Our marine institute measures oxygen, sulphide and pH in the top layer of deep-sea mud.
We need a sediment microprofiler that a remotely operated vehicle (ROV) sets on the seabed, starts and collects later.

1. Volume: three a year.
2. Work at 6,000 m, about 610 bar, in sea water at 2 °C.
3. Carry eleven of our glass microsensors: 8 mm shafts, 137 mm long to the tip, 0.5 kg in all with their mounts. The tips must lie within a 150 mm circle. Sensors are swapped one at a time between dives.
4. Move all the sensors vertically together in 50 µm steps, and at 2 mm/s between profiles. Travel at least 200 mm, with at least 75 mm of it into soft mud. Hold position without power.
5. Give 200 N of downward thrust at the sensor head. The structure must take the same force upward there.
6. Log water temperature and depth with each profile.
7. Run 34 hours on its own supply at a mean of 6 W. Our deck chargers are 24 V. Charging and data readout must not need any sealed part opened.
8. The ROV's claw starts a run by pressing, with up to 300 N.
9. The claw carries the unit by a soft loop. Mass in air: at most 55 kg.
10. With the loop laid down, it must fit a transport basket 700 by 700 mm and 900 mm high.
11. Carry our relocation beacon: 64 mm across, 369 mm long, 1.7 kg.
12. Parts and workshop hours: at most €30,000 each, without microsensors and beacon.
13. Our instrument workshop builds it. There is no budget for moulds or dies, and we can't weld titanium.

## Design

**What the seabed and the ROV ask**

At 6,000 m every air-filled housing must stand 61 MPa. The sensors deliver picoampere signals, so their leads must be short and dry. Handling adds the claw's 300 N and knocks on deck, for which I take 3 g. The mass limit of 55 kg bears most on the frame and the battery.

**Move the electronics with the sensors**

One way is to fix the electronics and lower only a plate of sensors. Eleven guarded leads would then flex in sea water, each with its own wet connector. I move the whole housing instead. The sensors plug into its lower cap, their leads stay inside, and one cable with a free loop of about 400 mm follows the stroke.

**A housing that takes 61 MPa**

The cylinder is 150 mm outside and 126 mm inside. Its hoop stress at the bore is 2 × 61 × 75² / (75² − 63²) = 414 MPa, or about 360 MPa combined with the axial stress. Grade 5 titanium yields at 830 MPa. Aluminium 6061 yields at 276 MPa; for a margin of two it would leave a bore of about 72 mm, too small for the 90 mm boards.

The tube is turned from hollow bar and the caps from sawn blanks, with O-rings and screws, so nothing is welded. The lower cap is 40 mm thick and has thirteen ports: eleven sensors, a temperature lead and a reference electrode. The sea pushes each feedthrough inward with 113 mm² × 61 MPa = 6.9 kN, which a 19 mm hexagon carries on the cap's face.

Each sensor sits in an oil-filled acrylic holder with a soft silicone bulb that passes sea pressure inside. The holder pushes onto its feedthrough and is kept by a set screw, so each comes off alone.

**One screw for 50 µm and for holding still**

A ball screw runs more easily, but it can be driven back, so holding would rest on a brake or on the gearhead's friction. A Tr14 × 3 screw has a lead angle of 4.4° and locks itself (friction of 0.075 is enough; acetal on steel has about 0.2). A 50 µm step is 6° of turn, and 40 rpm gives 2 mm/s.

The geared motor gives 0.5 N m running. At an assumed 20 % efficiency the thrust is 2π × 0.5 × 0.2 / 0.003 = 209 N; its peak of 1.5 N m gives about 600 N. Two 6000 bearings in the upper block carry this. The carriage's weight keeps the acetal nut on one flank, so in soft mud its 0.29 mm of play doesn't enter a profile.

Above the screw, the motor would stand where the driver housing's plugs come out, under the top rails. It hangs behind the screw instead, and drives it through two 70-tooth wheels of module 1 on 70 mm centres. One wheel is steel and one acetal, and both are hobbed.

A dry motor housing would put 50 mm² × 61 MPa = 3 kN on the 8 mm shaft. So the motor runs in oil, in a turned acetal can. A spring-loaded bellows keeps the oil 0.2 bar above the sea, and the lip seal sees only that.

**Guiding a load that overhangs**

The cylinder's axis is 130 mm in front of two 20 mm stainless rods, 150 mm apart. Four acetal bushes run on them without grease. Blocks and carriage are both milled from aluminium 6061, so the rod spacing stays matched in the cold. Zinc anodes guard them against the steel.

The cylinder hangs by a 154 mm collar on a slit PVC plate. Disc springs keep the clamp bolt tight as plastic and metal shrink differently. Travel is 120 mm down and 130 mm up from a rest position near mid-stroke. Magnetic switches end it, with buffer springs beyond.

**A frame without moulds**

A welded stainless frame in 32 × 1.5 mm tube would weigh about 8 kg for its 7.1 m of tube, and would need a welding jig. Phenolic laminate tube of 32 × 3 mm weighs some 3 kg before its fittings and doesn't corrode. It is sawn and drilled in a jig.

The tubes meet in fittings printed from PA12 powder, which needs no tool for their seven shapes. They are bonded with epoxy and pinned by small screws. Every tube floods, through its own holes or through its fittings, so none has to hold back the pressure.

The legs stand 60 mm below the lower tube axes and sink into soft mud. The slide stands on a cross tube, and two braces at 55° hold its top.

**Power: oil instead of more titanium**

The run needs 6 W × 34 h = 204 Wh. Two 12 V, 18 Ah lead-acid blocks in series hold 432 Wh at the chargers' 24 V. A titanium tube around them would need a bore of 184 mm and weigh about 18 kg before its caps. That breaks the mass limit, and so much titanium would also eat into the cost aim.

I put the blocks in a milled polyethylene box full of oil, behind a rubber diaphragm. A relief valve lets charging gas out at 0.1 bar. At 3 g the battery, some 15 kg with its centre about 200 mm up, pulls 440 × 200 / (56 × 2) ≈ 0.8 kN on each far foot bolt. Threaded steel inserts, which strip at 4.3 kN, take it.

**Start button, cables and bought parts**

The button passes a magnet's field to a potted reed switch, so it needs no moving seal. It stands on a printed shelf 12 mm thick. With 300 N at 25 mm from the root, bending is about 8.5 MPa, or some 12 MPa with twist. Even doubled at the sharp inner corner, it stays below printed PA12's 45 MPa. The button lies inside the footprint, so the push can't tip the frame.

Motor driver and voltage converter have small titanium housings below the top rails. The five connectors on their back caps differ in pin count and can't be swapped. One in-line connector is parted on deck for charger and computer. Connectors, lead screw, bearings, gearmotor, depth gauge and temperature probe are bought.

**Building and servicing it**

The end frames are bonded first, then closed around side tubes, braces and cross tube. After that the cage stays shut. The slide goes in and out at the front, the battery at the back, and housings and cylinder at the top. Sensors go on last, from below. The two front bulbs must be turned aside to pass the front tube.

**Check against the brief**

1. Three a year: met; no piece that the workshop makes needs a mould or die.
2. 6,000 m: to be tested. The walls have a margin of 2.3. At the caps' port edges I estimate 520 to 640 MPa. In a proof test at 915 bar that becomes 780 to 960 MPa, and port and spigot edges may yield slightly. The caps must be thickened, or a calculation must show this to be harmless, before release.
3. Sensors: met on number and layout; eleven, with tips within a 105 mm circle, each removable alone. Their shafts need a grooved plug end, which the institute has yet to confirm.
4. Travel: met, 250 mm. Reach: met in soft mud, about 90 mm once the lower tubes rest on it; on hard ground only 48 mm below the feet. Speed: met, 2 mm/s. Holding: met by the screw. The 50 µm step: to be tested.
5. Force: thrust missed on the seabed. The drive gives 209 N by calculation, less the bushes' friction, and less if efficiency is under 20 %; the motor's full 1.5 N m leaves room for both. But it pushes 385 mm in front of the rear legs, and in water the unit weighs only about 235 N, centred some 215 mm in front of them. I estimate that the frame's front lifts at roughly 235 × 215 / 385 ≈ 130 N, which is still to be tested. Before release, steel ballast at the front legs, which the model below still lacks, must add at least (200 − 130) × 385 / 480 ≈ 56 N in water, about 6.6 kg in air; the load on these legs, weighed in water, has to settle its size. They must then stay down at 200 N of thrust in a test under water. The upward 200 N is to be tested. Above about 55 N on the sensors the bushes' play reverses, and the tips can rock by about a millimetre. Soft mud gives some 10 N, but for harder pushes this stays open: the bushes need less play, unless the institute agrees to it.
6. Temperature and depth: a Pt1000 probe and a 700 bar gauge are wired in; logging with each profile isn't shown and must be tested.
7. Supply: met on capacity, 432 Wh, or some 345 Wh at 2 °C, against 204 Wh. Deck connection: met.
8. Start push: met by calculation.
9. Mass: missed with the ballast. I estimate about 50 kg without it, 2 kg of this in oil, cables and ropes, and about 57 kg with it. At least 2 kg must come off before the ballast goes on. For that, a battery nearer to the run's 204 Wh (some 255 Wh nominal, for the cold), in a smaller box, has to be worked out; then the unit is weighed again. Soft loop: met, a rope bridle; at 3 g two legs alone bear 1.4 kN each, and 9 mm rope, knotted, holds some 5 kN. Its front right leg passes the button's collar by only 1.5 mm, and can brush the boot below if its hitch sits off centre. The collar must move left to clear it.
10. Basket: met, about 540 × 610 × 785 mm with beacon and rope tails.
11. Beacon: met, drawn at 64 × 369 mm and banded to a rear post.
12. Cost: not costed; parts and hours must be added up before release. Lead-acid blocks in oil, printed fittings and sawn tube serve it.
13. Workshop: met; no moulds, dies or titanium welds.

design.py (build123d, millimetres) builds the pieces and their assembly, and ends with product, the parts list, where each made piece names the folder of its shop programs. Its other words: bodies: what moves as one, the first standing still; joins: how the copies of a body hold; joints: a tree, each at 0 in the pose drawn; stops: copies that meet at the end of a range; couples: gears, screws, belts and cables; springs: their two ends; cables: drawn only; order: each copy with the way it comes from, and how far; show: about six seconds of the product at work; digs: goes into the ground; yearly: how many are made in a year; spec: the ratings, loads, sizes and flows of such a product; drives: what moves each axis; tools: tool points with their payload. Part 1 of 5:

FILE: design.py
"""Deep-sea sediment microprofiler: a tube cage in which one lead screw lowers a titanium cylinder with eleven microsensors."""

from collections import namedtuple
from math import acos, cos, degrees, pi, radians, sin, tan

from build123d import *


EAST, WEST, BACK, FRONT, UP, DOWN = (1, 0, 0), (-1, 0, 0), (0, 1, 0), (0, -1, 0), (0, 0, 1), (0, 0, -1)
STANDING = (Align.CENTER, Align.CENTER, Align.MIN)
HANGING = (Align.CENTER, Align.CENTER, Align.MAX)
BOTH = (-1, 1)

# ---------------------------------------------------------------- holes and outlines

PITCH = {3: 0.5, 4: 0.7, 5: 0.8, 6: 1, 8: 1.25}
CLEARANCE = {3: 3.4, 4: 4.5, 5: 5.5, 6: 6.6, 8: 9}
COUNTERBORE_D, COUNTERBORE_DEPTH = 13, 8  # ISO 4762 M6 on an ISO 7089 washer
DRILL_POINT = 140
LEAD_IN = 0.5

# kind: through, blind, flat (a flat floor), seat (bored to H7), pin (reamed to H7), tapped or sink. thread: (diameter, pitch, depth)
Drilling = namedtuple("Drilling", "kind at out d depth open thread", defaults=(False, None))


def through(at, out, d, depth):
    return Drilling("through", at, out, d, depth, True)


def tapped(at, out, size, depth, pitch=None, open=False):
    pitch = pitch or PITCH[size]
    core = round((size - pitch) * 20) / 20
    return Drilling("tapped", at, out, core, depth if open else depth + 3 * pitch, open, (size, pitch, depth))


def counterbored(at, out, depth):
    return [through(at, out, CLEARANCE[6], depth), Drilling("flat", at, out, COUNTERBORE_D, COUNTERBORE_DEPTH)]


# Self-tapping steel inserts for soft plastics: thread, outside, pitch outside, length, pilot hole
Insert = namedtuple("Insert", "size d pitch length pilot")
M4_INSERT, M6_INSERT = Insert(4, 7, 2.5, 10, 5.2), Insert(6, 10, 4, 14, 7.8)


def insert_hole(at, out, insert):
    return Drilling("blind", at, out, insert.pilot, insert.length + 2)


def polar(radius, angle, z=0):
    return (radius * cos(radians(angle)), radius * sin(radians(angle)), z)


def facing(at, out, x=None):
    """The place at a point whose z axis points along out."""
    return Location(Plane(origin=at, x_dir=x, z_dir=out))


def mouths(place, holes, lift=0):
    """Where screws stand in these holes of a piece that lies at place."""
    return [place * facing(h.at, h.out) * Pos(0, 0, lift) for h in holes]


def bevelled(points):
    """Corners (r, z), or (r, z, chamfer), as a plain list of points."""
    result = []
    for k, (r, z, *size) in enumerate(points):
        if not size:
            result.append((r, z))
            continue
        for other in (points[k - 1], points[(k + 1) % len(points)]):
            step = Vector(other[0] - r, other[1] - z).normalized() * size[0]
            result.append((r + step.X, z + step.Y))
    return result


def half_section(points):
    with BuildSketch(Plane.XZ) as sketch:
        Polygon(*bevelled(points), align=None)
    return sketch.sketch


def outline(corners, plane=Plane.XY):
    """A face from corners (u, v), or (u, v, radius)."""
    with BuildSketch(plane) as sketch:
        Polygon(*[c[:2] for c in corners], align=None)
        for u, v, radius in (c for c in corners if len(c) == 3):
            fillet(sketch.vertices().sort_by_distance((u, v, 0))[0], radius)
    return sketch.sketch


def oblong(u0, v0, u1, v1, radius=0):
    return [(u, v, radius) if radius else (u, v) for u, v in ((u0, v0), (u1, v0), (u1, v1), (u0, v1))]


def hole_section(hole):
    r, depth = hole.d / 2, hole.depth
    point = r / tan(radians(DRILL_POINT / 2)) if hole.kind in ("blind", "tapped") and not hole.open else 0
    if hole.kind == "sink":
        return [(0, 0), (0, -r), (r, 0)]
    if hole.kind == "seat":
        return [(0, 0), (0, -depth), (r, -depth), (r, -LEAD_IN), (r + LEAD_IN, 0)]
    if hole.thread:
        size, _, length = hole.thread
        beyond = [(r, -depth), (r, -length)] if length < depth else []
        return [(0, 0), (0, -depth - point), *beyond, (size / 2, -length), (size / 2, 0)]
    return [(0, 0), (0, -depth - point), (r, -depth), (r, 0)]


def drill(holes):
    """Cuts the holes out of the piece that is being built."""
    for hole in holes:
        cutter = Solid.revolve(half_section(hole_section(hole)).face(), 360, Axis.Z)
        add(facing(hole.at, hole.out) * cutter, mode=Mode.SUBTRACT)


def turned(section, holes=()):
    with BuildPart() as piece:
        revolve(half_section(section), Axis.Z)
        drill(holes)
    return piece.part


def plate(corners, thickness, holes=(), plane=Plane.XY):
    with BuildPart() as piece:
        extrude(outline(corners, plane), thickness, dir=plane.z_dir)
        drill(holes)
    return piece.part


def ring_section(bore, outside, length, chamfer_size=0.3):
    return [(r, z, chamfer_size) for r, z in oblong(bore / 2, 0, outside / 2, length)]


# ---------------------------------------------------------------- cage

WIDTH, DEPTH, HEIGHT = 430, 480, 660  # between tube axes
SIDE = WIDTH / 2
SILL_Z = 60  # the legs' length in the mud
TOP_Z = SILL_Z + HEIGHT
TUBE_D, TUBE_WALL = 32, 3
# Tubes are bonded into the fittings with epoxy. Small screws, threaded into both, pin each socket and carry only shear.
FITTING_D, SOCKET_D = 37, 32.3
ARM, FOOT_ARM, SOCKET_FLOOR, FOOT_COLLAR, FOOT_FLOOR = 86, 80, 20, 22, 5
GUSSET_T, GUSSET_DROP = 10, 76
# Every tube floods: the top rails through their corners, and the posts through their feet. Sills, cross tube, bearers and braces have open drain
# holes clear of the glue, and a tube that runs through a fitting is pierced where another butts on it, so the air rises through the posts.
FLOOD_D, AIR_VENT_D, DRAIN_D, DRAIN_FROM_FITTING = 12, 4, 6, 8
SPOT_FACE_D, SPOT_FACE_R, PILOT_D = 6.5, 18, 2.3
ARM_TOP_SCREW, ARM_SIDE_SCREW, POST_SCREW, FOOT_SCREW = 68, 52, 46, 14
TEE_LENGTH, TEE_BRANCH, TEE_FLOOR, TEE_SCREW = 52, 56, 18, 40
CROSS_Y = 290
BEARER_X = (-72, 28)

BRACE_Y, BRACE_ANGLE, EYE_X = 281, 55, 116
BRACE_SPAN = (SIDE - EYE_X) / cos(radians(BRACE_ANGLE))
EYE_Z = TOP_Z - BRACE_SPAN * sin(radians(BRACE_ANGLE))
BRACE_WAY = (cos(radians(BRACE_ANGLE)), 0, -sin(radians(BRACE_ANGLE)))
BRACE_BRANCH, BRACE_SCREW, BRACE_LENGTH = 95, 70, 138
EYE_D, EYE_SOCKET, EYE_FLOOR, EYE_SCREW, EYE_BACK = 32, 52, 14, 34, 21
EYE_SLEEVE_D, EYE_SLEEVE_GLUE = 10, 0.3  # the eye bolt clamps a bonded steel sleeve, so it stays tight when the nylon shrinks
BAR_Z, BAR_W, BAR_T, BAR_HALF, BAR_SCREW_X = 723, 50, 5, 193, 173
SHELF_T, SHELF_REACH, SHELF_W = 8, 52, 40
COLLAR_Y, TAB_T, TAB_BOLT_X, TAB_BOLT_Z = BRACE_Y + TEE_LENGTH + 1, 10, 151, 699
TAB_OUTLINE = [(10, -14), (40, -34), (74, -34, 6), (74, -8, 6), (30, -8), (10, 8)]
SWITCH_COLLAR_X = SIDE - ARM - TEE_LENGTH / 2 - 1
SWITCH_X, SWITCH_Y, SWITCH_Z = 133, 44, 725
SWITCH_PLATE_L, SWITCH_PLATE_W, SWITCH_PLATE_T, SWITCH_STEM_HOLE = 56, 46, 3, 24.5
SWITCH_WASHER = (25, 42, 1.5)
SWITCH_PLATE_Z = -SWITCH_WASHER[2] - SWITCH_PLATE_T
SWITCH_SHELF_T = 12  # it takes the claw's push
SWITCH_PLATE_SCREWS = [(-21, -16), (21, 16)]

OUTWARD = polar(1, 225)
TOP_CORNER_SCREWS = [((ARM_TOP_SCREW, 0, 0), UP), ((0, ARM_TOP_SCREW, 0), UP), ((ARM_SIDE_SCREW, 0, 0), FRONT),
                     ((0, ARM_SIDE_SCREW, 0), WEST), ((0, 0, -POST_SCREW), OUTWARD)]
FOOT_CORNER_SCREWS = [((ARM_SIDE_SCREW, 0, 0), UP), ((0, ARM_SIDE_SCREW, 0), UP), ((0, 0, -FOOT_SCREW), OUTWARD)]
TEE_SCREWS = [((0, 0, 0), UP), ((0, TEE_SCREW, 0), UP)]
BRACE_TEE_SCREWS = [(tuple(Vector(BRACE_WAY) * BRACE_SCREW), FRONT)]
EYE_SCREWS = [((0, 0, EYE_SCREW), FRONT)]
COLLAR_SCREWS = [((0, 0, 0), DOWN)]


def screw_seats(screws):
    return [facing(at, out) * Pos(0, 0, SPOT_FACE_R) for at, out in screws]


def sleeve(at, way, length, d=FITTING_D, mode=Mode.ADD):
    with Locations(facing(at, way)):
        Cylinder(d / 2, length, align=STANDING, mode=mode)


def socket(at, way, floor, mouth):
    """A tube socket with its lead-in, from floor to mouth along the way."""
    r = SOCKET_D / 2
    section = [(0, floor), (r, floor), (r, mouth - 1), (r + 1, mouth), (0, mouth)]
    add(facing(at, way) * Solid.revolve(half_section(section).face(), 360, Axis.Z), mode=Mode.SUBTRACT)


def spot_faces(screws, hole=PILOT_D, face=SPOT_FACE_D):
    with Locations(*screw_seats(screws)):
        Cylinder(face / 2, 2, align=STANDING, mode=Mode.SUBTRACT)
        Cylinder(hole / 2, 4, align=HANGING, mode=Mode.SUBTRACT)


def gussets(drop, reach):
    web = [(0, 0), (0, -drop), (FITTING_D / 2, -drop), (reach - 2, -FITTING_D / 2 + 1), (reach - 2, 0)]
    for plane in (Plane.XZ, Plane.YZ):
        extrude(outline(web, plane), GUSSET_T / 2, both=True)


def make_top_corner():
    with BuildPart() as piece:
        Sphere(FITTING_D / 2 + 0.3, rotation=(20, 35, 10))
        for way in (EAST, BACK, DOWN):
            sleeve(Vector(way) * 0.5, way, ARM - 0.5)
        gussets(GUSSET_DROP, ARM)
        for way in (EAST, BACK, DOWN):
            socket((0, 0, 0), way, SOCKET_FLOOR, ARM)
            sleeve(Vector(way) * -2, way, SOCKET_FLOOR + 2, FLOOD_D, Mode.SUBTRACT)
        sleeve((0, 0, 0), (1, 1, 0), 2 * FITTING_D, AIR_VENT_D, Mode.SUBTRACT)
        spot_faces(TOP_CORNER_SCREWS)
    return piece.part


def make_foot_corner():
    with BuildPart() as piece:
        sleeve((0, 0, -SILL_Z), UP, SILL_Z + FOOT_COLLAR, FITTING_D + 0.6)
        for way in (EAST, BACK):
            sleeve(Vector(way) * 0.5, way, FOOT_ARM - 0.5)
        gussets(SILL_Z - 6, FOOT_ARM)
        socket((0, 0, 0), UP, FOOT_FLOOR - SILL_Z, FOOT_COLLAR)
        sleeve((0, 0, 0), DOWN, SILL_Z, FLOOD_D, Mode.SUBTRACT)
        for way in (EAST, BACK):
            socket((0, 0, 0), way, SOCKET_FLOOR, FOOT_ARM)
            sleeve((0, 0, 0), way, SOCKET_FLOOR, FLOOD_D, Mode.SUBTRACT)
        spot_faces(FOOT_CORNER_SCREWS)
    return piece.part


def rail_bore(way):
    for sign in BOTH:
        socket((0, 0, 0), Vector(way) * sign, -1, TEE_LENGTH / 2)


def make_tee():
    with BuildPart() as piece:
        sleeve((-TEE_LENGTH / 2, 0, 0), EAST, TEE_LENGTH, FITTING_D + 0.6)
        sleeve((0, 0, 0), BACK, TEE_BRANCH)
        rail_bore(EAST)
        socket((0, 0, 0), BACK, TEE_FLOOR, TEE_BRANCH)
        sleeve((0, 0, 0), BACK, TEE_FLOOR, FLOOD_D, Mode.SUBTRACT)
        spot_faces(TEE_SCREWS)
    return piece.part


def make_brace_tee():
    shelf_top = BAR_Z - TOP_Z
    with BuildPart() as piece:
        sleeve((0, -TEE_LENGTH / 2, 0), BACK, TEE_LENGTH, FITTING_D + 0.6)
        sleeve((0, 0, 0), BRACE_WAY, BRACE_BRANCH)
        shelf = [(0, -SHELF_W / 2), (SHELF_REACH, -SHELF_W / 2, 8), (SHELF_REACH, SHELF_W / 2, 8), (0, SHELF_W / 2)]
        extrude(outline(shelf, Plane.XY.offset(shelf_top)), SHELF_T, dir=DOWN)
        rail_bore(BACK)
        socket((0, 0, 0), BRACE_WAY, SOCKET_FLOOR, BRACE_BRANCH)
        spot_faces(BRACE_TEE_SCREWS)
        spot_faces([((0, 0, 0), UP)], CLEARANCE[5], 10)
        sleeve((0, 0, 0), DOWN, SPOT_FACE_R + 1, CLEARANCE[5], Mode.SUBTRACT)
        drill([through((SIDE - BAR_SCREW_X, 0, shelf_top), UP, CLEARANCE[5], SHELF_T)])
    return piece.part


def make_brace_eye():
    with BuildPart() as piece:
        sleeve((0, EYE_BACK, 0), FRONT, EYE_L, EYE_D)
        sleeve((0, 0, 2), UP, EYE_SOCKET - 2)
        socket((0, 0, 0), UP, EYE_FLOOR, EYE_SOCKET)
        drill([through((0, EYE_BACK, 0), BACK, EYE_SLEEVE_D + EYE_SLEEVE_GLUE, EYE_L)])
        spot_faces(EYE_SCREWS)
    return piece.part


def make_carrier_collar():
    with BuildPart() as piece:
        sleeve((0, -TEE_LENGTH / 2, 0), BACK, TEE_LENGTH)
        extrude(outline(TAB_OUTLINE, Plane.XZ), TAB_T / 2, both=True)
        rail_bore(BACK)
        spot_faces(COLLAR_SCREWS)
        drill([through((SIDE - TAB_BOLT_X, -TAB_T / 2, TAB_BOLT_Z - TOP_Z), FRONT, CLEARANCE[6], TAB_T)])
    return piece.part


def make_switch_collar():
    x, y, top = SWITCH_X - SWITCH_COLLAR_X, SWITCH_Y, SWITCH_Z + SWITCH_PLATE_Z - TOP_Z
    left, right, near, far = x - SWITCH_PLATE_L / 2, x + SWITCH_PLATE_L / 2, y - SWITCH_PLATE_W / 2, y + SWITCH_PLATE_W / 2
    shelf = [(-20, 0), (TEE_LENGTH / 2 - 2, 0), (TEE_LENGTH / 2 - 2, near), (right, near, 4), (right, far, 4), (left, far, 4)]
    with BuildPart() as piece:
        sleeve((-TEE_LENGTH / 2, 0, 0), EAST, TEE_LENGTH)
        extrude(outline(shelf, Plane.XY.offset(top)), SWITCH_SHELF_T, dir=DOWN)
        rail_bore(EAST)
        spot_faces(COLLAR_SCREWS)
        drill([through((x, y, top), UP, SWITCH_STEM_HOLE, SWITCH_SHELF_T)])
        drill([through((x + u, y + v, top), UP, PILOT_D, SWITCH_SHELF_T) for u, v in SWITCH_PLATE_SCREWS])
    return piece.part


# Tubes lie along x about their middle. A hole goes through the near wall, or across both.
Tube = namedtuple("Tube", "length holes")


def pilot(x, out=UP, across=False, d=PILOT_D):
    return through((x, out[1] * TUBE_D / 2, out[2] * TUBE_D / 2), out, d, TUBE_D if across else TUBE_WALL + 2)


def drain(x, out=DOWN, across=False):
    return pilot(x, out, across, DRAIN_D)


def rail(span, *more):
    ends = [pilot(s * (span / 2 - ARM_TOP_SCREW)) for s in BOTH] + [pilot(s * (span / 2 - ARM_SIDE_SCREW), FRONT, True) for s in BOTH]
    return Tube(span - 2 * SOCKET_FLOOR, ends + list(more))


def sill(span, *more):
    drains = [drain(s * (span / 2 - FOOT_ARM - DRAIN_FROM_FITTING)) for s in BOTH]
    return Tube(span - 2 * SOCKET_FLOOR, [pilot(s * (span / 2 - ARM_SIDE_SCREW)) for s in BOTH] + drains + list(more))


def stay(span, *more):
    return Tube(span - 2 * TEE_FLOOR, [pilot(s * (span / 2 - TEE_SCREW)) for s in BOTH] + list(more))


POST_Z = (FOOT_FLOOR + TOP_Z - SOCKET_FLOOR) / 2
# The saddles fill the bearers between their tees. At 3 g fore or aft the battery pulls 0.8 kN on each far bolt, whose insert strips at 4.3 kN.
# Two disc springs under each bolt's head keep 0.35 kN on the nylon as it creeps.
SADDLE_L, SADDLE_W, SADDLE_RISE, SADDLE_GAP, SADDLE_BOLT = DEPTH - CROSS_Y - 2 * TEE_BRANCH - 2, 32, 23, 8, 28
BEARER_Y = (CROSS_Y + DEPTH) / 2
BRACE_MIDDLE = EYE_FLOOR + BRACE_LENGTH / 2

TOWARD_SILLS = [(0, s * sin(radians(45)), -cos(radians(45))) for s in BOTH]
POST = Tube(TOP_Z - SOCKET_FLOOR - FOOT_FLOOR,
            [pilot(TOP_Z - POST_SCREW - POST_Z), pilot(SILL_Z - FOOT_SCREW - POST_Z), *[drain(SILL_Z - POST_Z, way) for way in TOWARD_SILLS]])
FRONT_RAIL = rail(WIDTH, pilot(SWITCH_COLLAR_X, DOWN))
BACK_RAIL = rail(WIDTH)
SIDE_RAIL = rail(DEPTH, pilot(COLLAR_Y - DEPTH / 2, DOWN), tapped((BRACE_Y - DEPTH / 2, 0, TUBE_D / 2), UP, 5, TUBE_D, open=True))
FRONT_SILL = sill(WIDTH)
BACK_SILL = sill(WIDTH, *[hole for x in BEARER_X for hole in (pilot(x), drain(x, FRONT))])
SIDE_SILL = sill(DEPTH, pilot(CROSS_Y - DEPTH / 2), drain(CROSS_Y - DEPTH / 2, FRONT, True))
CROSS_TUBE = stay(WIDTH, *[drain(s * (SIDE - TEE_BRANCH - DRAIN_FROM_FITTING)) for s in BOTH], *[hole for x in BEARER_X for hole in (pilot(x), drain(x, BACK))])
BEARER = stay(DEPTH - CROSS_Y, drain(0), *[pilot(s * SADDLE_BOLT, UP, True, CLEARANCE[6]) for s in BOTH])
BRACE = Tube(BRACE_LENGTH, [*[pilot(s - BRACE_MIDDLE, FRONT, True) for s in (EYE_SCREW, BRACE_SPAN - BRACE_SCREW)],
                            drain(EYE_SOCKET + DRAIN_FROM_FITTING - BRACE_MIDDLE, BACK)])


def make_tube(tube):
    with BuildPart() as piece:
        with BuildSketch(Plane.YZ):
            Circle(TUBE_D / 2)
            Circle(TUBE_D / 2 - TUBE_WALL, mode=Mode.SUBTRACT)
        extrude(amount=tube.length / 2, both=True)
        drill(tube.holes)
    return piece.part


def make_post():
    return make_tube(POST)


def make_front_rail():
    return make_tube(FRONT_RAIL)


def make_back_rail():
    return make_tube(BACK_RAIL)


def make_side_rail():
    return make_tube(SIDE_RAIL)


def make_front_sill():
    return make_tube(FRONT_SILL)


def make_back_sill():
    return make_tube(BACK_SILL)


def make_side_sill():
    return make_tube(SIDE_SILL)


def make_cross_tube():
    return make_tube(CROSS_TUBE)


def make_bearer():
    return make_tube(BEARER)


def make_brace():
    return make_tube(BRACE)


SADDLE_HOLES = [through((0, s * SADDLE_BOLT, SADDLE_RISE), UP, CLEARANCE[6], SADDLE_RISE) for s in BOTH]


def make_saddle():
    with BuildPart() as piece:
        extrude(outline(oblong(-SADDLE_W / 2, -SADDLE_L / 2, SADDLE_W / 2, SADDLE_L / 2, 3), Plane.XY.offset(SADDLE_GAP)), SADDLE_RISE - SADDLE_GAP, dir=UP)
        sleeve((0, -SADDLE_L / 2, 0), BACK, SADDLE_L, TUBE_D, Mode.SUBTRACT)
        drill([*SADDLE_HOLES, through((0, 0, SADDLE_RISE), UP, DRAIN_D, SADDLE_RISE)])
    return piece.part


LEAD_TIE_X, LEAD_TIE_Y, LEAD_TIE_SPAN = -42, 264, 11.2
BAR_SCREW_HOLES = [through((s * BAR_SCREW_X, 0, BAR_T), UP, CLEARANCE[5], BAR_T) for s in BOTH]
BAR_HOLES = BAR_SCREW_HOLES + [through((LEAD_TIE_X + s * LEAD_TIE_SPAN / 2, LEAD_TIE_Y - BRACE_Y, BAR_T), UP, CLEARANCE[5], BAR_T) for s in BOTH]


def make_top_bar():
    return plate(oblong(-BAR_HALF, -BAR_W / 2, BAR_HALF, BAR_W / 2), BAR_T, BAR_HOLES)


# ---------------------------------------------------------------- slide: pieces have their origin on the screw's axis

# Blocks and carriage are of one metal, so the rods keep their spacing; acetal shrinks 0.5 % at 610 bar and 2 C.
# The carriage's overhanging weight holds its bushes to one side up to 55 N on the sensors; soft mud puts some 10 N on them.
SLIDE_Y, ROD_X, ROD_D, ROD_LENGTH, ROD_FIT, ROD_PLAY = 225, 75, 20, 500, 0.04, 0.2
STROKE_DOWN, STROKE_UP = 120, 130  # the sensors then reach 90 below the sills
BLOCK_HALF, BLOCK_H, BLOCK_FRONT = 138, 40, 20
LOWER_BLOCK_Z, UPPER_BLOCK_Z, UPPER_BLOCK_BACK = 52, 551, 255
UPPER_BLOCK_TOP = UPPER_BLOCK_Z + BLOCK_H
ROD_Z = 71
CLAMP_X, TUBE_CLAMP_W, CLAMP_SCREW_Z = 120, 36, (63, 82)
LIMIT_X, LIMIT_D, LIMIT_LENGTH, LIMIT_GAP, FINE_PITCH = -48, 12, 102, 3, 1  # a limit switch is set by two nuts, and comes out without turning
ANODE_D, ANODE_T, ANODE_STUD, ANODE_STUD_L, ANODE_X = 25, 10, 6, 9, 50  # zinc in a bare thread guards each block and the carriage against the steel
BEARING_BORE, BEARING_D, BEARING_W, BEARING_INNER_D = 10, 26, 8, 15.1  # 6000
FOOT_BUSH_D, FOOT_BUSH_LENGTH = 16, 20
BUSH_TIGHT, BUSH_GROOVE_W, BUSH_GROOVE_DEPTH = 0.09, 3.2, 1  # a set screw in the groove keeps a bush when depth has eased its fit
PLATE_SCREWS = [(s * 24, -9) for s in BOTH] + [(s * 90, 21.5) for s in BOTH]
DOWEL_D, DOWEL_L, PLATE_DOWELS = 5, 20, [(s * 62, 21.5) for s in BOTH]
SINK_D = 17.9  # ISO 10642 M8
UPPER_BLOCK_DEEP = UPPER_BLOCK_BACK - SLIDE_Y
EYE_L = BRACE_Y + EYE_BACK - UPPER_BLOCK_BACK
EYE_SLEEVE_SECTION = [(CLEARANCE[6] / 2, 0), (EYE_SLEEVE_D / 2, 0, 0.3), (EYE_SLEEVE_D / 2, EYE_L, 0.3), (CLEARANCE[6] / 2, EYE_L)]


def make_eye_sleeve():
    return turned(EYE_SLEEVE_SECTION)


def anode_hole(back, height):
    return tapped((ANODE_X, back, height / 2), BACK, ANODE_STUD, ANODE_STUD_L + 2)


def make_anode():
    return turned([*shank(ANODE_STUD, ANODE_STUD_L), (ANODE_STUD / 2, 0), (ANODE_D / 2, 0), (ANODE_D / 2, ANODE_T, 2), (0, ANODE_T)])


def dowel_holes(thickness):
    return [Drilling("pin", (x, y, thickness), UP, DOWEL_D, thickness, True) for x, y in PLATE_DOWELS]


def rod_fixing(z_socket, z_screw, depth):
    inward = UP if z_socket > z_screw else DOWN
    outward = DOWN if inward == UP else UP
    return [hole for s in BOTH for hole in (Drilling("seat", (s * ROD_X, 0, z_socket), inward, ROD_D, depth),
                                            through((s * ROD_X, 0, z_screw), outward, CLEARANCE[8], BLOCK_H - depth + 1),
                                            Drilling("sink", (s * ROD_X, 0, z_screw), outward, SINK_D, 0))]


LIMIT_HOLE = through((LIMIT_X, 0, BLOCK_H), UP, LIMIT_D + 0.5, BLOCK_H)
LOWER_ANODE_HOLE, UPPER_ANODE_HOLE = anode_hole(BLOCK_FRONT, BLOCK_H), anode_hole(UPPER_BLOCK_DEEP, BLOCK_H)
FOOT_BUSH_KEEP = tapped((0, -BLOCK_FRONT, BLOCK_H - FOOT_BUSH_LENGTH / 2), FRONT, 3, BLOCK_FRONT - FOOT_BUSH_D / 2 + BUSH_GROOVE_DEPTH, open=True)
LOWER_BLOCK_OUTLINE = oblong(-BLOCK_HALF, -BLOCK_FRONT, BLOCK_HALF, BLOCK_FRONT)
LOWER_BLOCK_HOLES = [
    *rod_fixing(BLOCK_H, 0, LOWER_BLOCK_Z + BLOCK_H - ROD_Z),
    Drilling("seat", (0, 0, BLOCK_H), UP, FOOT_BUSH_D, BLOCK_H, True),
    LIMIT_HOLE, FOOT_BUSH_KEEP, LOWER_ANODE_HOLE,
    *[h for s in BOTH for z in CLAMP_SCREW_Z for h in counterbored((s * CLAMP_X, -BLOCK_FRONT, z - LOWER_BLOCK_Z), FRONT, 2 * BLOCK_FRONT)]]
UPPER_BLOCK_OUTLINE = oblong(-BLOCK_HALF, -BLOCK_FRONT, BLOCK_HALF, UPPER_BLOCK_DEEP)
EYE_BOLT_HOLES = [through((s * EYE_X, -BLOCK_FRONT, EYE_Z - UPPER_BLOCK_Z), FRONT, CLEARANCE[6], BLOCK_FRONT + UPPER_BLOCK_DEEP) for s in BOTH]
UPPER_BLOCK_HOLES = [
    *rod_fixing(0, BLOCK_H, ROD_Z + ROD_LENGTH - UPPER_BLOCK_Z),
    through((0, 0, BLOCK_H), UP, 22, BLOCK_H),
    Drilling("seat", (0, 0, BLOCK_H), UP, BEARING_D, 2 * BEARING_W),
    LIMIT_HOLE, UPPER_ANODE_HOLE, *dowel_holes(BLOCK_H),
    *[tapped((x, y, BLOCK_H), UP, 5, 13) for x, y in PLATE_SCREWS],
    *EYE_BOLT_HOLES,
    Drilling("blind", (42, -BLOCK_FRONT, 11), FRONT, 6, 12)]


def make_lower_block():
    return plate(LOWER_BLOCK_OUTLINE, BLOCK_H, LOWER_BLOCK_HOLES)


def make_upper_block():
    return plate(UPPER_BLOCK_OUTLINE, BLOCK_H, UPPER_BLOCK_HOLES)


# The tube clamp's origin is on the cross tube's axis.
TUBE_CLAMP_FRONT, TUBE_CLAMP_BACK, TUBE_CLAMP_LOW, TUBE_CLAMP_HIGH = SLIDE_Y + BLOCK_FRONT - CROSS_Y, 36, -26, 31
SLIT, PINCH_Y = 1.5, 25
TUBE_CLAMP_OUTLINE = oblong(TUBE_CLAMP_FRONT, TUBE_CLAMP_LOW, TUBE_CLAMP_BACK, TUBE_CLAMP_HIGH)
TUBE_CLAMP_HOLES = [
    Drilling("seat", (TUBE_CLAMP_W / 2, 0, 0), EAST, TUBE_D, TUBE_CLAMP_W, True),
    through((0, PINCH_Y, TUBE_CLAMP_HIGH), UP, CLEARANCE[6], TUBE_CLAMP_HIGH),
    tapped((0, PINCH_Y, TUBE_CLAMP_LOW), DOWN, 6, -TUBE_CLAMP_LOW, open=True),
    *[tapped((0, TUBE_CLAMP_FRONT, z - SILL_Z), FRONT, 6, 19) for z in CLAMP_SCREW_Z]]


def make_tube_clamp():
    with BuildPart() as piece:
        extrude(outline(TUBE_CLAMP_OUTLINE, Plane.YZ), TUBE_CLAMP_W / 2, both=True)
        drill(TUBE_CLAMP_HOLES)
        extrude(outline(oblong(0, -SLIT / 2, TUBE_CLAMP_BACK, SLIT / 2), Plane.YZ), TUBE_CLAMP_W / 2, both=True, mode=Mode.SUBTRACT)
    return piece.part


ROD_SECTION = [(0, 0), ((ROD_D - ROD_FIT) / 2, 0, 1), ((ROD_D - ROD_FIT) / 2, ROD_LENGTH, 1), (0, ROD_LENGTH)]
ROD_HOLES = [tapped((0, 0, 0), DOWN, 8, 23), tapped((0, 0, ROD_LENGTH), UP, 8, 23)]


def make_guide_rod():
    return turned(ROD_SECTION, ROD_HOLES)


# The buffers stand free on their seats, and are met only when a limit switch is overrun. They close at 169 up and 152 down at the latest,
# before the carriage meets the gear (173 up) or the nut leaves its free run (160 down). Cylinder and bulbs pass 3 or more behind the front sill.
BUFFER_D, BUFFER_WIRE, BUFFER_LENGTH, BUFFER_COILS = 28, 3, 40, 4


def make_buffer_spring():
    return turned(oblong(BUFFER_D / 2 - BUFFER_WIRE, 0, BUFFER_D / 2, BUFFER_LENGTH))


def bush_section(bore, seat, length, flange_d, flange_t):
    """A flanged bush; the flange stands on z = 0. Pressing it in takes 0.1 off its bore."""
    r, root = (seat + BUSH_TIGHT) / 2, seat / 2 - BUSH_GROOVE_DEPTH
    low, high = (-length / 2 + s * BUSH_GROOVE_W / 2 for s in BOTH)
    return [(bore / 2, -length, 0.4), (r, -length, 0.5), (r, low), (root, low), (root, high), (r, high), (r, 0),
            (flange_d / 2, 0), (flange_d / 2, flange_t, 0.3), (bore / 2, flange_t, 0.4)]


BUSH_D, BUSH_LENGTH, BUSH_FLANGE_T = 26, 25, 2
GUIDE_BUSH_SECTION = bush_section(ROD_D + ROD_PLAY, BUSH_D, BUSH_LENGTH, 30, BUSH_FLANGE_T)
FOOT_BUSH_SECTION = bush_section(BEARING_BORE + ROD_PLAY, FOOT_BUSH_D, FOOT_BUSH_LENGTH, 22, 6)


def make_guide_bush():
    return turned(GUIDE_BUSH_SECTION)


def make_foot_bush():
    return turned(FOOT_BUSH_SECTION)


# Lead screw and nut: Tr14 x 3 to DIN 103. The screw is rolled stock, ordered cut to length with its ends turned. Heights are those in the product.
SCREW_D, LEAD, SCREW_ROOT_D, THREAD_ANGLE, THREAD_TIP = 14, 3, 10.5, 30, 0.96
SCREW_FOOT_Z, THREAD_START_Z, THREAD_END_Z, SCREW_TOP_Z = 74, 112, 527, 606
GEAR_Z, GEAR_W, HUB_D, HUB_L, PIN_D = 537, 10, 24, 10, 3
GEAR_TEETH, MODULE, BACKLASH, PRESSURE_ANGLE = 70, 1, 0.1, 20
BEARING_Z = UPPER_BLOCK_TOP - 2 * BEARING_W
SPACER_T, SPACER_D = 3, 14
PIN_Z = GEAR_Z - HUB_L / 2
RELIEF_Z = UPPER_BLOCK_TOP + 0.5
LEAD_SCREW_SECTION = [
    (0, SCREW_FOOT_Z), (BEARING_BORE / 2, SCREW_FOOT_Z, 0.5), (BEARING_BORE / 2, THREAD_START_Z - 2), (SCREW_D / 2, THREAD_START_Z),
    (SCREW_D / 2, THREAD_END_Z), (BEARING_BORE / 2, THREAD_END_Z), (BEARING_BORE / 2, RELIEF_Z), (4.3, RELIEF_Z), (4.3, RELIEF_Z + 2),
    (BEARING_BORE / 2, RELIEF_Z + 2), (BEARING_BORE / 2, SCREW_TOP_Z, 0.7), (0, SCREW_TOP_Z)]
LEAD_SCREW_HOLES = [Drilling("pin", (BEARING_BORE / 2, 0, PIN_Z), EAST, PIN_D, BEARING_BORE, True)]
CENTRE_D, CENTRE_DEPTH = 3, 2.6
GROOVE_Z = THREAD_START_Z - 2 * LEAD


def thread_groove(floor_r, mouth_r, tip):
    """One turn of a trapezoidal groove that starts on +x; tip is its width at the floor."""
    spread = tip / 2 + abs(mouth_r - floor_r) * tan(radians(THREAD_ANGLE / 2))
    with BuildPart() as groove:
        with BuildLine():
            path = Helix(LEAD, LEAD, (floor_r + mouth_r) / 2)
        section = half_section([(floor_r, -tip / 2), (mouth_r, -spread), (mouth_r, spread), (floor_r, tip / 2)])
        sweep(section, path, is_frenet=True)
    return groove.part


def make_lead_screw():
    groove = thread_groove(SCREW_ROOT_D / 2, SCREW_D / 2 + 0.5, THREAD_TIP)
    with BuildPart() as piece:
        revolve(half_section(LEAD_SCREW_SECTION), Axis.Z)
        drill(LEAD_SCREW_HOLES)
        for z, out in ((SCREW_FOOT_Z, UP), (SCREW_TOP_Z, DOWN)):
            with Locations(facing((0, 0, z), out)):
                Cone(CENTRE_D / 2, 0, CENTRE_DEPTH, align=STANDING, mode=Mode.SUBTRACT)
        with Locations(*[(0, 0, z) for z in range(GROOVE_Z, THREAD_END_Z + 1, LEAD)]):
            add(groove, mode=Mode.SUBTRACT)
    return piece.part


CARRIAGE_Z, CARRIAGE_H, CARRIAGE_HALF, CARRIAGE_T = 264, 98, 102, 34
CARRIAGE_TOP = CARRIAGE_Z + CARRIAGE_H
NUT_D, NUT_LENGTH, NUT_FLANGE_D, NUT_FLANGE_T, NUT_SCREW_R, NUT_FLOAT = 20, 22, 34, 6, 13.5, 0.2
# The nut sits flange down, and the carriage rests on it. Its groove is 1.79 wide where the screw's tooth is 1.50: of this 0.29 of axial play,
# depth takes 0.12 along the nut and 0.02 across it. The carriage's weight keeps the nut on one flank.
NUT_BORE, NUT_GROOVE_D, NUT_THREAD_TIP, NUT_SAG = 11, 14.7, 1.2, 0.13
NUT_GROOVE_Z = (CARRIAGE_Z + NUT_SAG - GROOVE_Z) % LEAD - 10 * LEAD
NUT_SECTION = [(NUT_BORE / 2, -NUT_LENGTH, 2), ((NUT_D - NUT_FLOAT) / 2, -NUT_LENGTH, 0.5), ((NUT_D - NUT_FLOAT) / 2, 0),
               (NUT_FLANGE_D / 2, 0), (NUT_FLANGE_D / 2, NUT_FLANGE_T, 0.5), (NUT_BORE / 2, NUT_FLANGE_T, 2)]
NUT_SCREW_ANGLES = range(45, 360, 90)
NUT_HOLES = [through(polar(NUT_SCREW_R, a, NUT_FLANGE_T), UP, CLEARANCE[3], NUT_FLANGE_T) for a in NUT_SCREW_ANGLES]


def make_drive_nut():
    groove = thread_groove(NUT_GROOVE_D / 2, NUT_BORE / 2 - 0.5, NUT_THREAD_TIP)
    with BuildPart() as piece:
        revolve(half_section(NUT_SECTION), Axis.Z)
        with Locations(*[(0, 0, NUT_GROOVE_Z + k * LEAD) for k in range(13)]):
            add(groove, mode=Mode.SUBTRACT)
        drill(NUT_HOLES)
    return piece.part


def gear_teeth():
    pitch_r = MODULE * GEAR_TEETH / 2
    base_r, radii = pitch_r * cos(radians(PRESSURE_ANGLE)), (pitch_r - 1.25 * MODULE, pitch_r, pitch_r + MODULE)
    involute = lambda r: tan(acos(base_r / r)) - acos(base_r / r)
    half = [degrees((pi * MODULE / 2 - BACKLASH) / (2 * pitch_r) + involute(pitch_r) - involute(r)) for r in radii]
    step = 360 / GEAR_TEETH
    with BuildSketch() as sketch:
        with BuildLine():
            for k in range(GEAR_TEETH):
                rising, falling = ([polar(r, k * step + s * a) for r, a in zip(radii, half)] for s in BOTH)
                ThreePointArc(*rising)
                Line(rising[-1], falling[-1])
                ThreePointArc(*falling)
                Line(falling[0], polar(radii[0], (k + 1) * step - half[0]))
        make_face()
    return sketch.sketch


GEAR_TIP_R = MODULE * (GEAR_TEETH / 2 + 1)
MOTOR_SHAFT_D = 8


def gear_section(bore):
    return [(bore / 2, 0, 0.3), (GEAR_TIP_R, 0), (GEAR_TIP_R, GEAR_W), (HUB_D / 2, GEAR_W), (HUB_D / 2, GEAR_W + HUB_L, 0.5), (bore / 2, GEAR_W + HUB_L, 0.3)]


SCREW_GEAR_SECTION, MOTOR_GEAR_SECTION = gear_section(BEARING_BORE + 0.02), gear_section(MOTOR_SHAFT_D + 0.02)
GEAR_HOLES = [Drilling("pin", (HUB_D / 2, 0, GEAR_W + HUB_L / 2), EAST, PIN_D, HUB_D, True)]


def make_gear(section, holes):
    with BuildPart() as piece:
        extrude(gear_teeth(), GEAR_W, dir=UP)
        with Locations((0, 0, GEAR_W)):
            Cylinder(HUB_D, HUB_L, align=STANDING)
        revolve(half_section([(r + 1 if r == GEAR_TIP_R else r, *rest) for r, *rest in section]), Axis.Z, mode=Mode.INTERSECT)
        drill(holes)
    return piece.part


def make_screw_gear():
    return make_gear(SCREW_GEAR_SECTION, GEAR_HOLES)


def make_motor_gear():
    return make_gear(MOTOR_GEAR_SECTION, GEAR_HOLES)


GEAR_SLEEVE_SECTION = ring_section(BEARING_BORE + 0.1, SPACER_D, BEARING_Z - GEAR_Z - GEAR_W)
BEARING_SPACER_SECTION = ring_section(BEARING_BORE + 0.1, SPACER_D, SPACER_T)


def make_gear_sleeve():
    return turned(GEAR_SLEEVE_SECTION)


def make_bearing_spacer():
    return turned(BEARING_SPACER_SECTION)


# ---------------------------------------------------------------- carriage and clamp

CYLINDER_Y, CYLINDER_D = 95, 150
BACK_PLATE_T, BACK_PLATE_Z = 15, 259
CLAMP_Z, CLAMP_T, CLAMP_FRONT_Y, CLAMP_BOLT_Y = 277, 27, 2, 12.5
CLAMP_BACK_Y = SLIDE_Y - CARRIAGE_T / 2 - BACK_PLATE_T
CLAMP_ARM_X, CLAMP_ARM_W, CLAMP_ARM_FRONT_Y, CLAMP_ARM_SCREW_Y = 92, 20, 52, 88
CLAMP_ARM_H = CLAMP_Z - BACK_PLATE_Z
# The cylinder hangs on its collar. The clamp's bolt pulls through six nested pairs of disc springs, set to 1.3 kN by 1 1/4 turns of the nut:
# 1.0 kN on a deck 20 K warmer, 1.8 kN at depth, which is 13 MPa under the washers.
CLAMP_ROOT_X, CLAMP_BOLT_L = 60, 200
CLAMP_BOLT_SEAT_D, CLAMP_BOLT_SUNK = 17, 32
BACK_PLATE_SCREWS = [(s * 94, 349) for s in BOTH] + [(s * 30, 271) for s in BOTH]
# On an overrun a limit switch passes into the carriage, beside a long magnet that keeps it open
MAGNET_D, MAGNET_L, MAGNET_SPOT, POTTING = 6, 25, (LIMIT_X + 11, 7), 1
END_SLOT_W = 10  # it parts each end of the carriage into two bearing blocks
HUB_ROOM_D, HUB_ROOM = HUB_D + 4, 8  # for the gear's hub on an overrun

CARRIAGE_ANODE_HOLE = anode_hole(CARRIAGE_T / 2, CARRIAGE_H)
CARRIAGE_OUTLINE = oblong(-CARRIAGE_HALF, -CARRIAGE_T / 2, CARRIAGE_HALF, CARRIAGE_T / 2)
MAGNET_POCKETS = [Drilling("flat", (*MAGNET_SPOT, z), out, MAGNET_D + 0.1, MAGNET_L + POTTING) for z, out in ((0, DOWN), (CARRIAGE_H, UP))]
BUSH_KEEPS = [tapped((s * ROD_X, CARRIAGE_T / 2, z), BACK, 3, (CARRIAGE_T - BUSH_D) / 2 + BUSH_GROOVE_DEPTH, open=True)
              for s in BOTH for z in (CARRIAGE_H - BUSH_LENGTH / 2, BUSH_LENGTH / 2)]
CARRIAGE_HOLES = [
    *[Drilling("seat", (s * ROD_X, 0, CARRIAGE_H), UP, BUSH_D, CARRIAGE_H, True) for s in BOTH],
    through((0, 0, CARRIAGE_H), UP, SCREW_D + 4, CARRIAGE_H), Drilling("flat", (0, 0, CARRIAGE_H), UP, HUB_ROOM_D, HUB_ROOM),
    Drilling("seat", (0, 0, 0), DOWN, NUT_D, NUT_LENGTH + 2), *[tapped(polar(NUT_SCREW_R, a), DOWN, 3, 8) for a in NUT_SCREW_ANGLES],
    through((LIMIT_X, 0, CARRIAGE_H), UP, LIMIT_D + 2, CARRIAGE_H), *MAGNET_POCKETS, *BUSH_KEEPS, CARRIAGE_ANODE_HOLE,
    *[tapped((x, -CARRIAGE_T / 2, z - CARRIAGE_Z), FRONT, 6, 14) for x, z in BACK_PLATE_SCREWS]]


def make_carriage():
    with BuildPart() as piece:
        extrude(outline(CARRIAGE_OUTLINE), CARRIAGE_H)
        with BuildSketch(Plane.XZ):
            with Locations(*[(s * CARRIAGE_HALF, CARRIAGE_H / 2) for s in BOTH]):
                SlotCenterToCenter(2 * (CARRIAGE_HALF - ROD_X), END_SLOT_W)
        extrude(amount=CARRIAGE_T / 2, both=True, mode=Mode.SUBTRACT)
        drill(CARRIAGE_HOLES)
    return piece.part


# The back plate's origin is on its front face, at the product's z = 0.
BACK_PLATE_OUTLINE = oblong(-CARRIAGE_HALF, BACK_PLATE_Z, CARRIAGE_HALF, CARRIAGE_TOP)
CLAMP_ROOT_SCREWS = [(s * CLAMP_ROOT_X, CLAMP_Z + CLAMP_T / 2) for s in BOTH] + [(s * CLAMP_ARM_X, BACK_PLATE_Z + CLAMP_ARM_H / 2) for s in BOTH]
BACK_PLATE_HOLES = [*[h for x, z in BACK_PLATE_SCREWS for h in counterbored((x, 0, z), FRONT, BACK_PLATE_T)],
                    *[h for x, z in CLAMP_ROOT_SCREWS for h in counterbored((x, BACK_PLATE_T, z), BACK, BACK_PLATE_T)]]


def make_back_plate():
    return plate(BACK_PLATE_OUTLINE, BACK_PLATE_T, BACK_PLATE_HOLES, Plane.XZ.offset(-BACK_PLATE_T))


# The clamp plate has its origin on the cylinder's axis, and each arm has its own level with that axis in y, at the middle of its width.
CLAMP_OUTLINE = oblong(-CARRIAGE_HALF, CLAMP_FRONT_Y - CYLINDER_Y, CARRIAGE_HALF, CLAMP_BACK_Y - CYLINDER_Y)
CLAMP_ARM_HOLES_ABOVE = [through((s * CLAMP_ARM_X, CLAMP_ARM_SCREW_Y - CYLINDER_Y, CLAMP_T), UP, CLEARANCE[5] + 0.5, CLAMP_T) for s in BOTH]
CLAMP_BOLT_HOLES = [through((s * CARRIAGE_HALF, CLAMP_BOLT_Y - CYLINDER_Y, CLAMP_T / 2), (s, 0, 0), CLEARANCE[8], CARRIAGE_HALF) for s in BOTH]
CLAMP_BOLT_SEAT = Drilling("flat", CLAMP_BOLT_HOLES[1].at, EAST, CLAMP_BOLT_SEAT_D, CLAMP_BOLT_SUNK)
CLAMP_HOLES = [Drilling("seat", (0, 0, CLAMP_T), UP, CYLINDER_D, CLAMP_T, True), *CLAMP_ARM_HOLES_ABOVE, *CLAMP_BOLT_HOLES, CLAMP_BOLT_SEAT,
               *[tapped((s * CLAMP_ROOT_X, CLAMP_BACK_Y - CYLINDER_Y, CLAMP_T / 2), BACK, 6, 19) for s in BOTH]]


def make_clamp_plate():
    with BuildPart() as piece:
        extrude(outline(CLAMP_OUTLINE), CLAMP_T)
        drill(CLAMP_HOLES)
        extrude(outline(oblong(-SLIT / 2, CLAMP_FRONT_Y - CYLINDER_Y, SLIT / 2, 0)), CLAMP_T, mode=Mode.SUBTRACT)
    return piece.part


CLAMP_ARM_OUTLINE = oblong(-CLAMP_ARM_W / 2, CLAMP_ARM_FRONT_Y - CYLINDER_Y, CLAMP_ARM_W / 2, CLAMP_BACK_Y - CYLINDER_Y)
CLAMP_ARM_HOLES = [tapped((0, CLAMP_ARM_SCREW_Y - CYLINDER_Y, CLAMP_ARM_H), UP, 5, CLAMP_ARM_H, open=True),
                   tapped((0, CLAMP_BACK_Y - CYLINDER_Y, CLAMP_ARM_H / 2), BACK, 6, 19)]


def make_clamp_arm():
    return plate(CLAMP_ARM_OUTLINE, CLAMP_ARM_H, CLAMP_ARM_HOLES)


# ---------------------------------------------------------------- pressure housings
# They are of titanium grade 5, work at 610 bar and are proved at 915 bar. At depth the tubes close onto the spigots behind O-rings of 90 Shore.
TITANIUM_STOCK = "titanium grade 5, Ti-6Al-4V to ASTM B348, annealed, with a 3.1 certificate"
CAP_SEAL_STOCK = "NBR of 90 Shore A, to ISO 3601-1"

Housing = namedtuple("Housing", "d bore length flange spigot cord screw screw_angles")
CYLINDER = Housing(CYLINDER_D, 126, 188, 12, 24, 3.5, 4, (75, 195, 315))
DRIVER = Housing(76, 62, 130, 10, 14, 2.5, 3, (90, 210, 330))
CONVERTER = Housing(56, 44, 100, 10, 14, 2.5, 3, (90, 210, 330))
MOTOR_CAN = Housing(60, 48, 140, 10, 14, 2.5, 3, (90, 210, 330))
SPIGOT_PLAY, SQUEEZE = 0.08, 0.2
GROOVE_WIDTH = {3.5: 4.8, 2.5: 3.4}
GROOVE_MIDDLES = {3.5: (-7, -15), 2.5: (-6,)}
RAMP_L, RAMP_ANGLE = {3.5: 3, 2.5: 2.5}, 20  # the O-rings' lead-in, to ISO 3601-2
CYLINDER_Z = 239

# Wet-mateable connectors: 7/16-20 UNF and 5/8-18 UNF bulkhead threads. seal: the bore of the O-ring, whose groove has a wall toward the thread.
Connector = namedtuple("Connector", "stud pitch hexagon body sleeve length boot seal")
CABLE_D = 8
SMALL = Connector(11.11, 1.27, 19, 15.5, 23, 42, 10, 13)
LARGE = Connector(15.88, 1.411, 24, 23, 30, 56, 11, 18)
STUD_LENGTH, HEXAGON_H, MATING_Z, BOOT_L = 14, 7, 22, 16


def screw_circle(housing):
    return (housing.d + housing.bore) / 4


def groove_root(housing):
    return housing.bore / 2 - housing.cord * (1 - SQUEEZE)


def tube_section(housing, collar=()):
    inner, outer = housing.bore / 2, housing.d / 2
    ramp = RAMP_L[housing.cord]
    mouth = inner + ramp * tan(radians(RAMP_ANGLE))
    return [(mouth, 0), (outer, 0, 0.5), *collar, (outer, housing.length, 0.5), (mouth, housing.length), (inner, housing.length - ramp), (inner, ramp)]


def tube_holes(housing):
    """The lower cap is the upper one turned over about y."""
    r, depth = screw_circle(housing), 2.5 * housing.screw + 1
    return [hole for a in housing.screw_angles for hole in (tapped(polar(r, a, housing.length), UP, housing.screw, depth),
                                                            tapped(polar(r, 180 - a), DOWN, housing.screw, depth))]


def spigot_points(housing, spigot):
    r, root, half = (housing.bore - SPIGOT_PLAY) / 2, groove_root(housing), GROOVE_WIDTH[housing.cord] / 2
    grooves = [p for z in sorted(GROOVE_MIDDLES[housing.cord]) for p in ((r, z - half), (root, z - half), (root, z + half), (r, z + half))]
    return [(r, -spigot, 1), *grooves, (r, 0)]


def cap_section(housing, flange=None, spigot=None):
    flange, spigot, r = flange or housing.flange, spigot or housing.spigot, housing.d / 2
    return [(0, -spigot), *spigot_points(housing, spigot), (r, 0, 0.5), (r, flange, 1), (0, flange)]


def cap_screw_holes(housing, flange=None):
    flange = flange or housing.flange
    return [through(polar(screw_circle(housing), a, flange), UP, CLEARANCE[housing.screw], flange) for a in housing.screw_angles]


def jack_holes(housing, flange=None):
    """Screws run into these holes bear on the tube's end and draw the cap."""
    flange = flange or housing.flange
    return [tapped(polar(screw_circle(housing), a + 60, flange), UP, housing.screw, flange, open=True) for a in housing.screw_angles]


def ports(housing, connector, spots):
    return [tapped((x, y, housing.flange), UP, connector.stud, housing.flange + housing.spigot, connector.pitch, open=True) for x, y in spots]


CYLINDER_COLLAR_D, CYLINDER_COLLAR_H, CYLINDER_COLLAR_CHAMFER = 154, 2, 0.3
CYLINDER_COLLAR_Z = CLAMP_Z + CLAMP_T - CYLINDER_Z
CYLINDER_COLLAR_TOP = CYLINDER_COLLAR_Z + CYLINDER_COLLAR_H
CYLINDER_SECTION = tube_section(CYLINDER, [(CYLINDER_D / 2, CYLINDER_COLLAR_Z), (CYLINDER_COLLAR_D / 2, CYLINDER_COLLAR_Z, CYLINDER_COLLAR_CHAMFER),
                                           (CYLINDER_COLLAR_D / 2, CYLINDER_COLLAR_TOP, CYLINDER_COLLAR_CHAMFER), (CYLINDER_D / 2, CYLINDER_COLLAR_TOP)])


def make_cylinder():
    return turned(CYLINDER_SECTION, tube_holes(CYLINDER))


VENT_SPOT, VENT_THREAD = (-4, 42), 8
LID_SECTION = cap_section(CYLINDER)
LID_PORTS = ports(CYLINDER, SMALL, [(0, 0)])
SEAL_RECESS_DEPTH, SEAL_RECESS_MORE, SEAL_NECK = 1.2, 3.8, 3.5  # a 1.5 cord under a collar, round a plain neck that keeps it out of the thread


def sealed_port(at, size, pitch, depth, bore, thickness):
    return [tapped(at, UP, size, depth, pitch), through(at, UP, bore, thickness),
            Drilling("flat", at, UP, size, SEAL_NECK), Drilling("flat", at, UP, size + SEAL_RECESS_MORE, SEAL_RECESS_DEPTH)]


LID_HOLES = [*cap_screw_holes(CYLINDER), *jack_holes(CYLINDER), *LID_PORTS,
             *sealed_port((*VENT_SPOT, CYLINDER.flange), VENT_THREAD, PITCH[VENT_THREAD], 18, 3, CYLINDER.flange + CYLINDER.spigot)]


def make_lid():
    return turned(LID_SECTION, LID_HOLES)


VENT_D, VENT_H, VENT_EYE_Z, RING_R, RING_CORD, RING_TILT, RING_TURN = 14, 40, 26, 13, 7, 52, -32
VENT_END, VENT_COLLAR, VENT_STUD, VENT_STUD_END, VENT_RELIEF = -15, 3, 5, 15, 2  # a titanium plug under the plastic grip
VENT_SECTION = [(0, VENT_END), (VENT_THREAD / 2, VENT_END, 0.8), (VENT_THREAD / 2, -SEAL_NECK - VENT_RELIEF), (3.2, -SEAL_NECK - VENT_RELIEF), (3.2, -SEAL_NECK),
                (VENT_THREAD / 2, -SEAL_NECK), (VENT_THREAD / 2, 0), (VENT_D / 2, 0), (VENT_D / 2, VENT_COLLAR), (2, VENT_COLLAR), (2, VENT_COLLAR + VENT_RELIEF),
                (VENT_STUD / 2, VENT_COLLAR + VENT_RELIEF), (VENT_STUD / 2, VENT_STUD_END, 0.5), (0, VENT_STUD_END)]
GRIP_SECTION = [(0, VENT_COLLAR), (VENT_D / 2, VENT_COLLAR, 0.3), (VENT_D / 2, VENT_H, 1), (0, VENT_H)]
GRIP_THREAD = tapped((0, 0, VENT_COLLAR), DOWN, VENT_STUD, 13.5)
GRIP_EYE = through((VENT_D / 2, 0, VENT_EYE_Z), EAST, 9.5, VENT_D)


def make_vent_plug():
    return turned(VENT_SECTION)


def make_vent_grip():
    return turned(GRIP_SECTION, [GRIP_THREAD, GRIP_EYE])


def make_pull_ring():
    with BuildPart() as piece:
        Torus(RING_R, RING_CORD / 2)
    return piece.part


# Sensor field: (radius, angle, the way its bulb points), as the product stands
OUTER_R, INNER_R = 52, 20
OUTER_ANGLES = [a + 22.5 for a in range(0, 360, 45)]
SWIVELLED = {247.5: 205, 292.5: 335}  # the two front bulbs are turned aside from the radial, to pass behind the sill
SENSOR_FIELD = [(OUTER_R, a, SWIVELLED.get(a, a)) for a in OUTER_ANGLES] + [(INNER_R, 105, 80), (INNER_R, 225, 220), (INNER_R, 345, 10)]
PROBE_PORT, REFERENCE_PORT = (28, 165, 190), (31, 45, 45)  # for the side probe's lead and the reference electrode
PORT_FIELD = [*SENSOR_FIELD, PROBE_PORT, REFERENCE_PORT]
SENSOR_CAP_FLANGE, SENSOR_CAP_SPIGOT = 13, 27
PORT_D, PORT_DEPTH, WIRE_HOLE_D = 12, 18, 5  # M12 x 1
PORT_SPOTS = [polar(r, 180 - a, SENSOR_CAP_FLANGE) for r, a, _ in PORT_FIELD]
STACK_R, STACK_ANGLES, SPACER_L, BOARD_T, SHIELD_T, BOARD_D = 37, range(0, 360, 90), 20, 1.6, 1.5, 90
SENSOR_CAP_SECTION = cap_section(CYLINDER, SENSOR_CAP_FLANGE, SENSOR_CAP_SPIGOT)
SENSOR_CAP_HOLES = [*cap_screw_holes(CYLINDER, SENSOR_CAP_FLANGE), *jack_holes(CYLINDER, SENSOR_CAP_FLANGE),
                    *[hole for at in PORT_SPOTS for hole in sealed_port(at, PORT_D, FINE_PITCH, PORT_DEPTH, WIRE_HOLE_D, SENSOR_CAP_FLANGE + SENSOR_CAP_SPIGOT)],
                    *[tapped(polar(STACK_R, a, -SENSOR_CAP_SPIGOT), DOWN, 3, 8) for a in STACK_ANGLES]]


def make_sensor_cap():
    return turned(SENSOR_CAP_SECTION, SENSOR_CAP_HOLES)
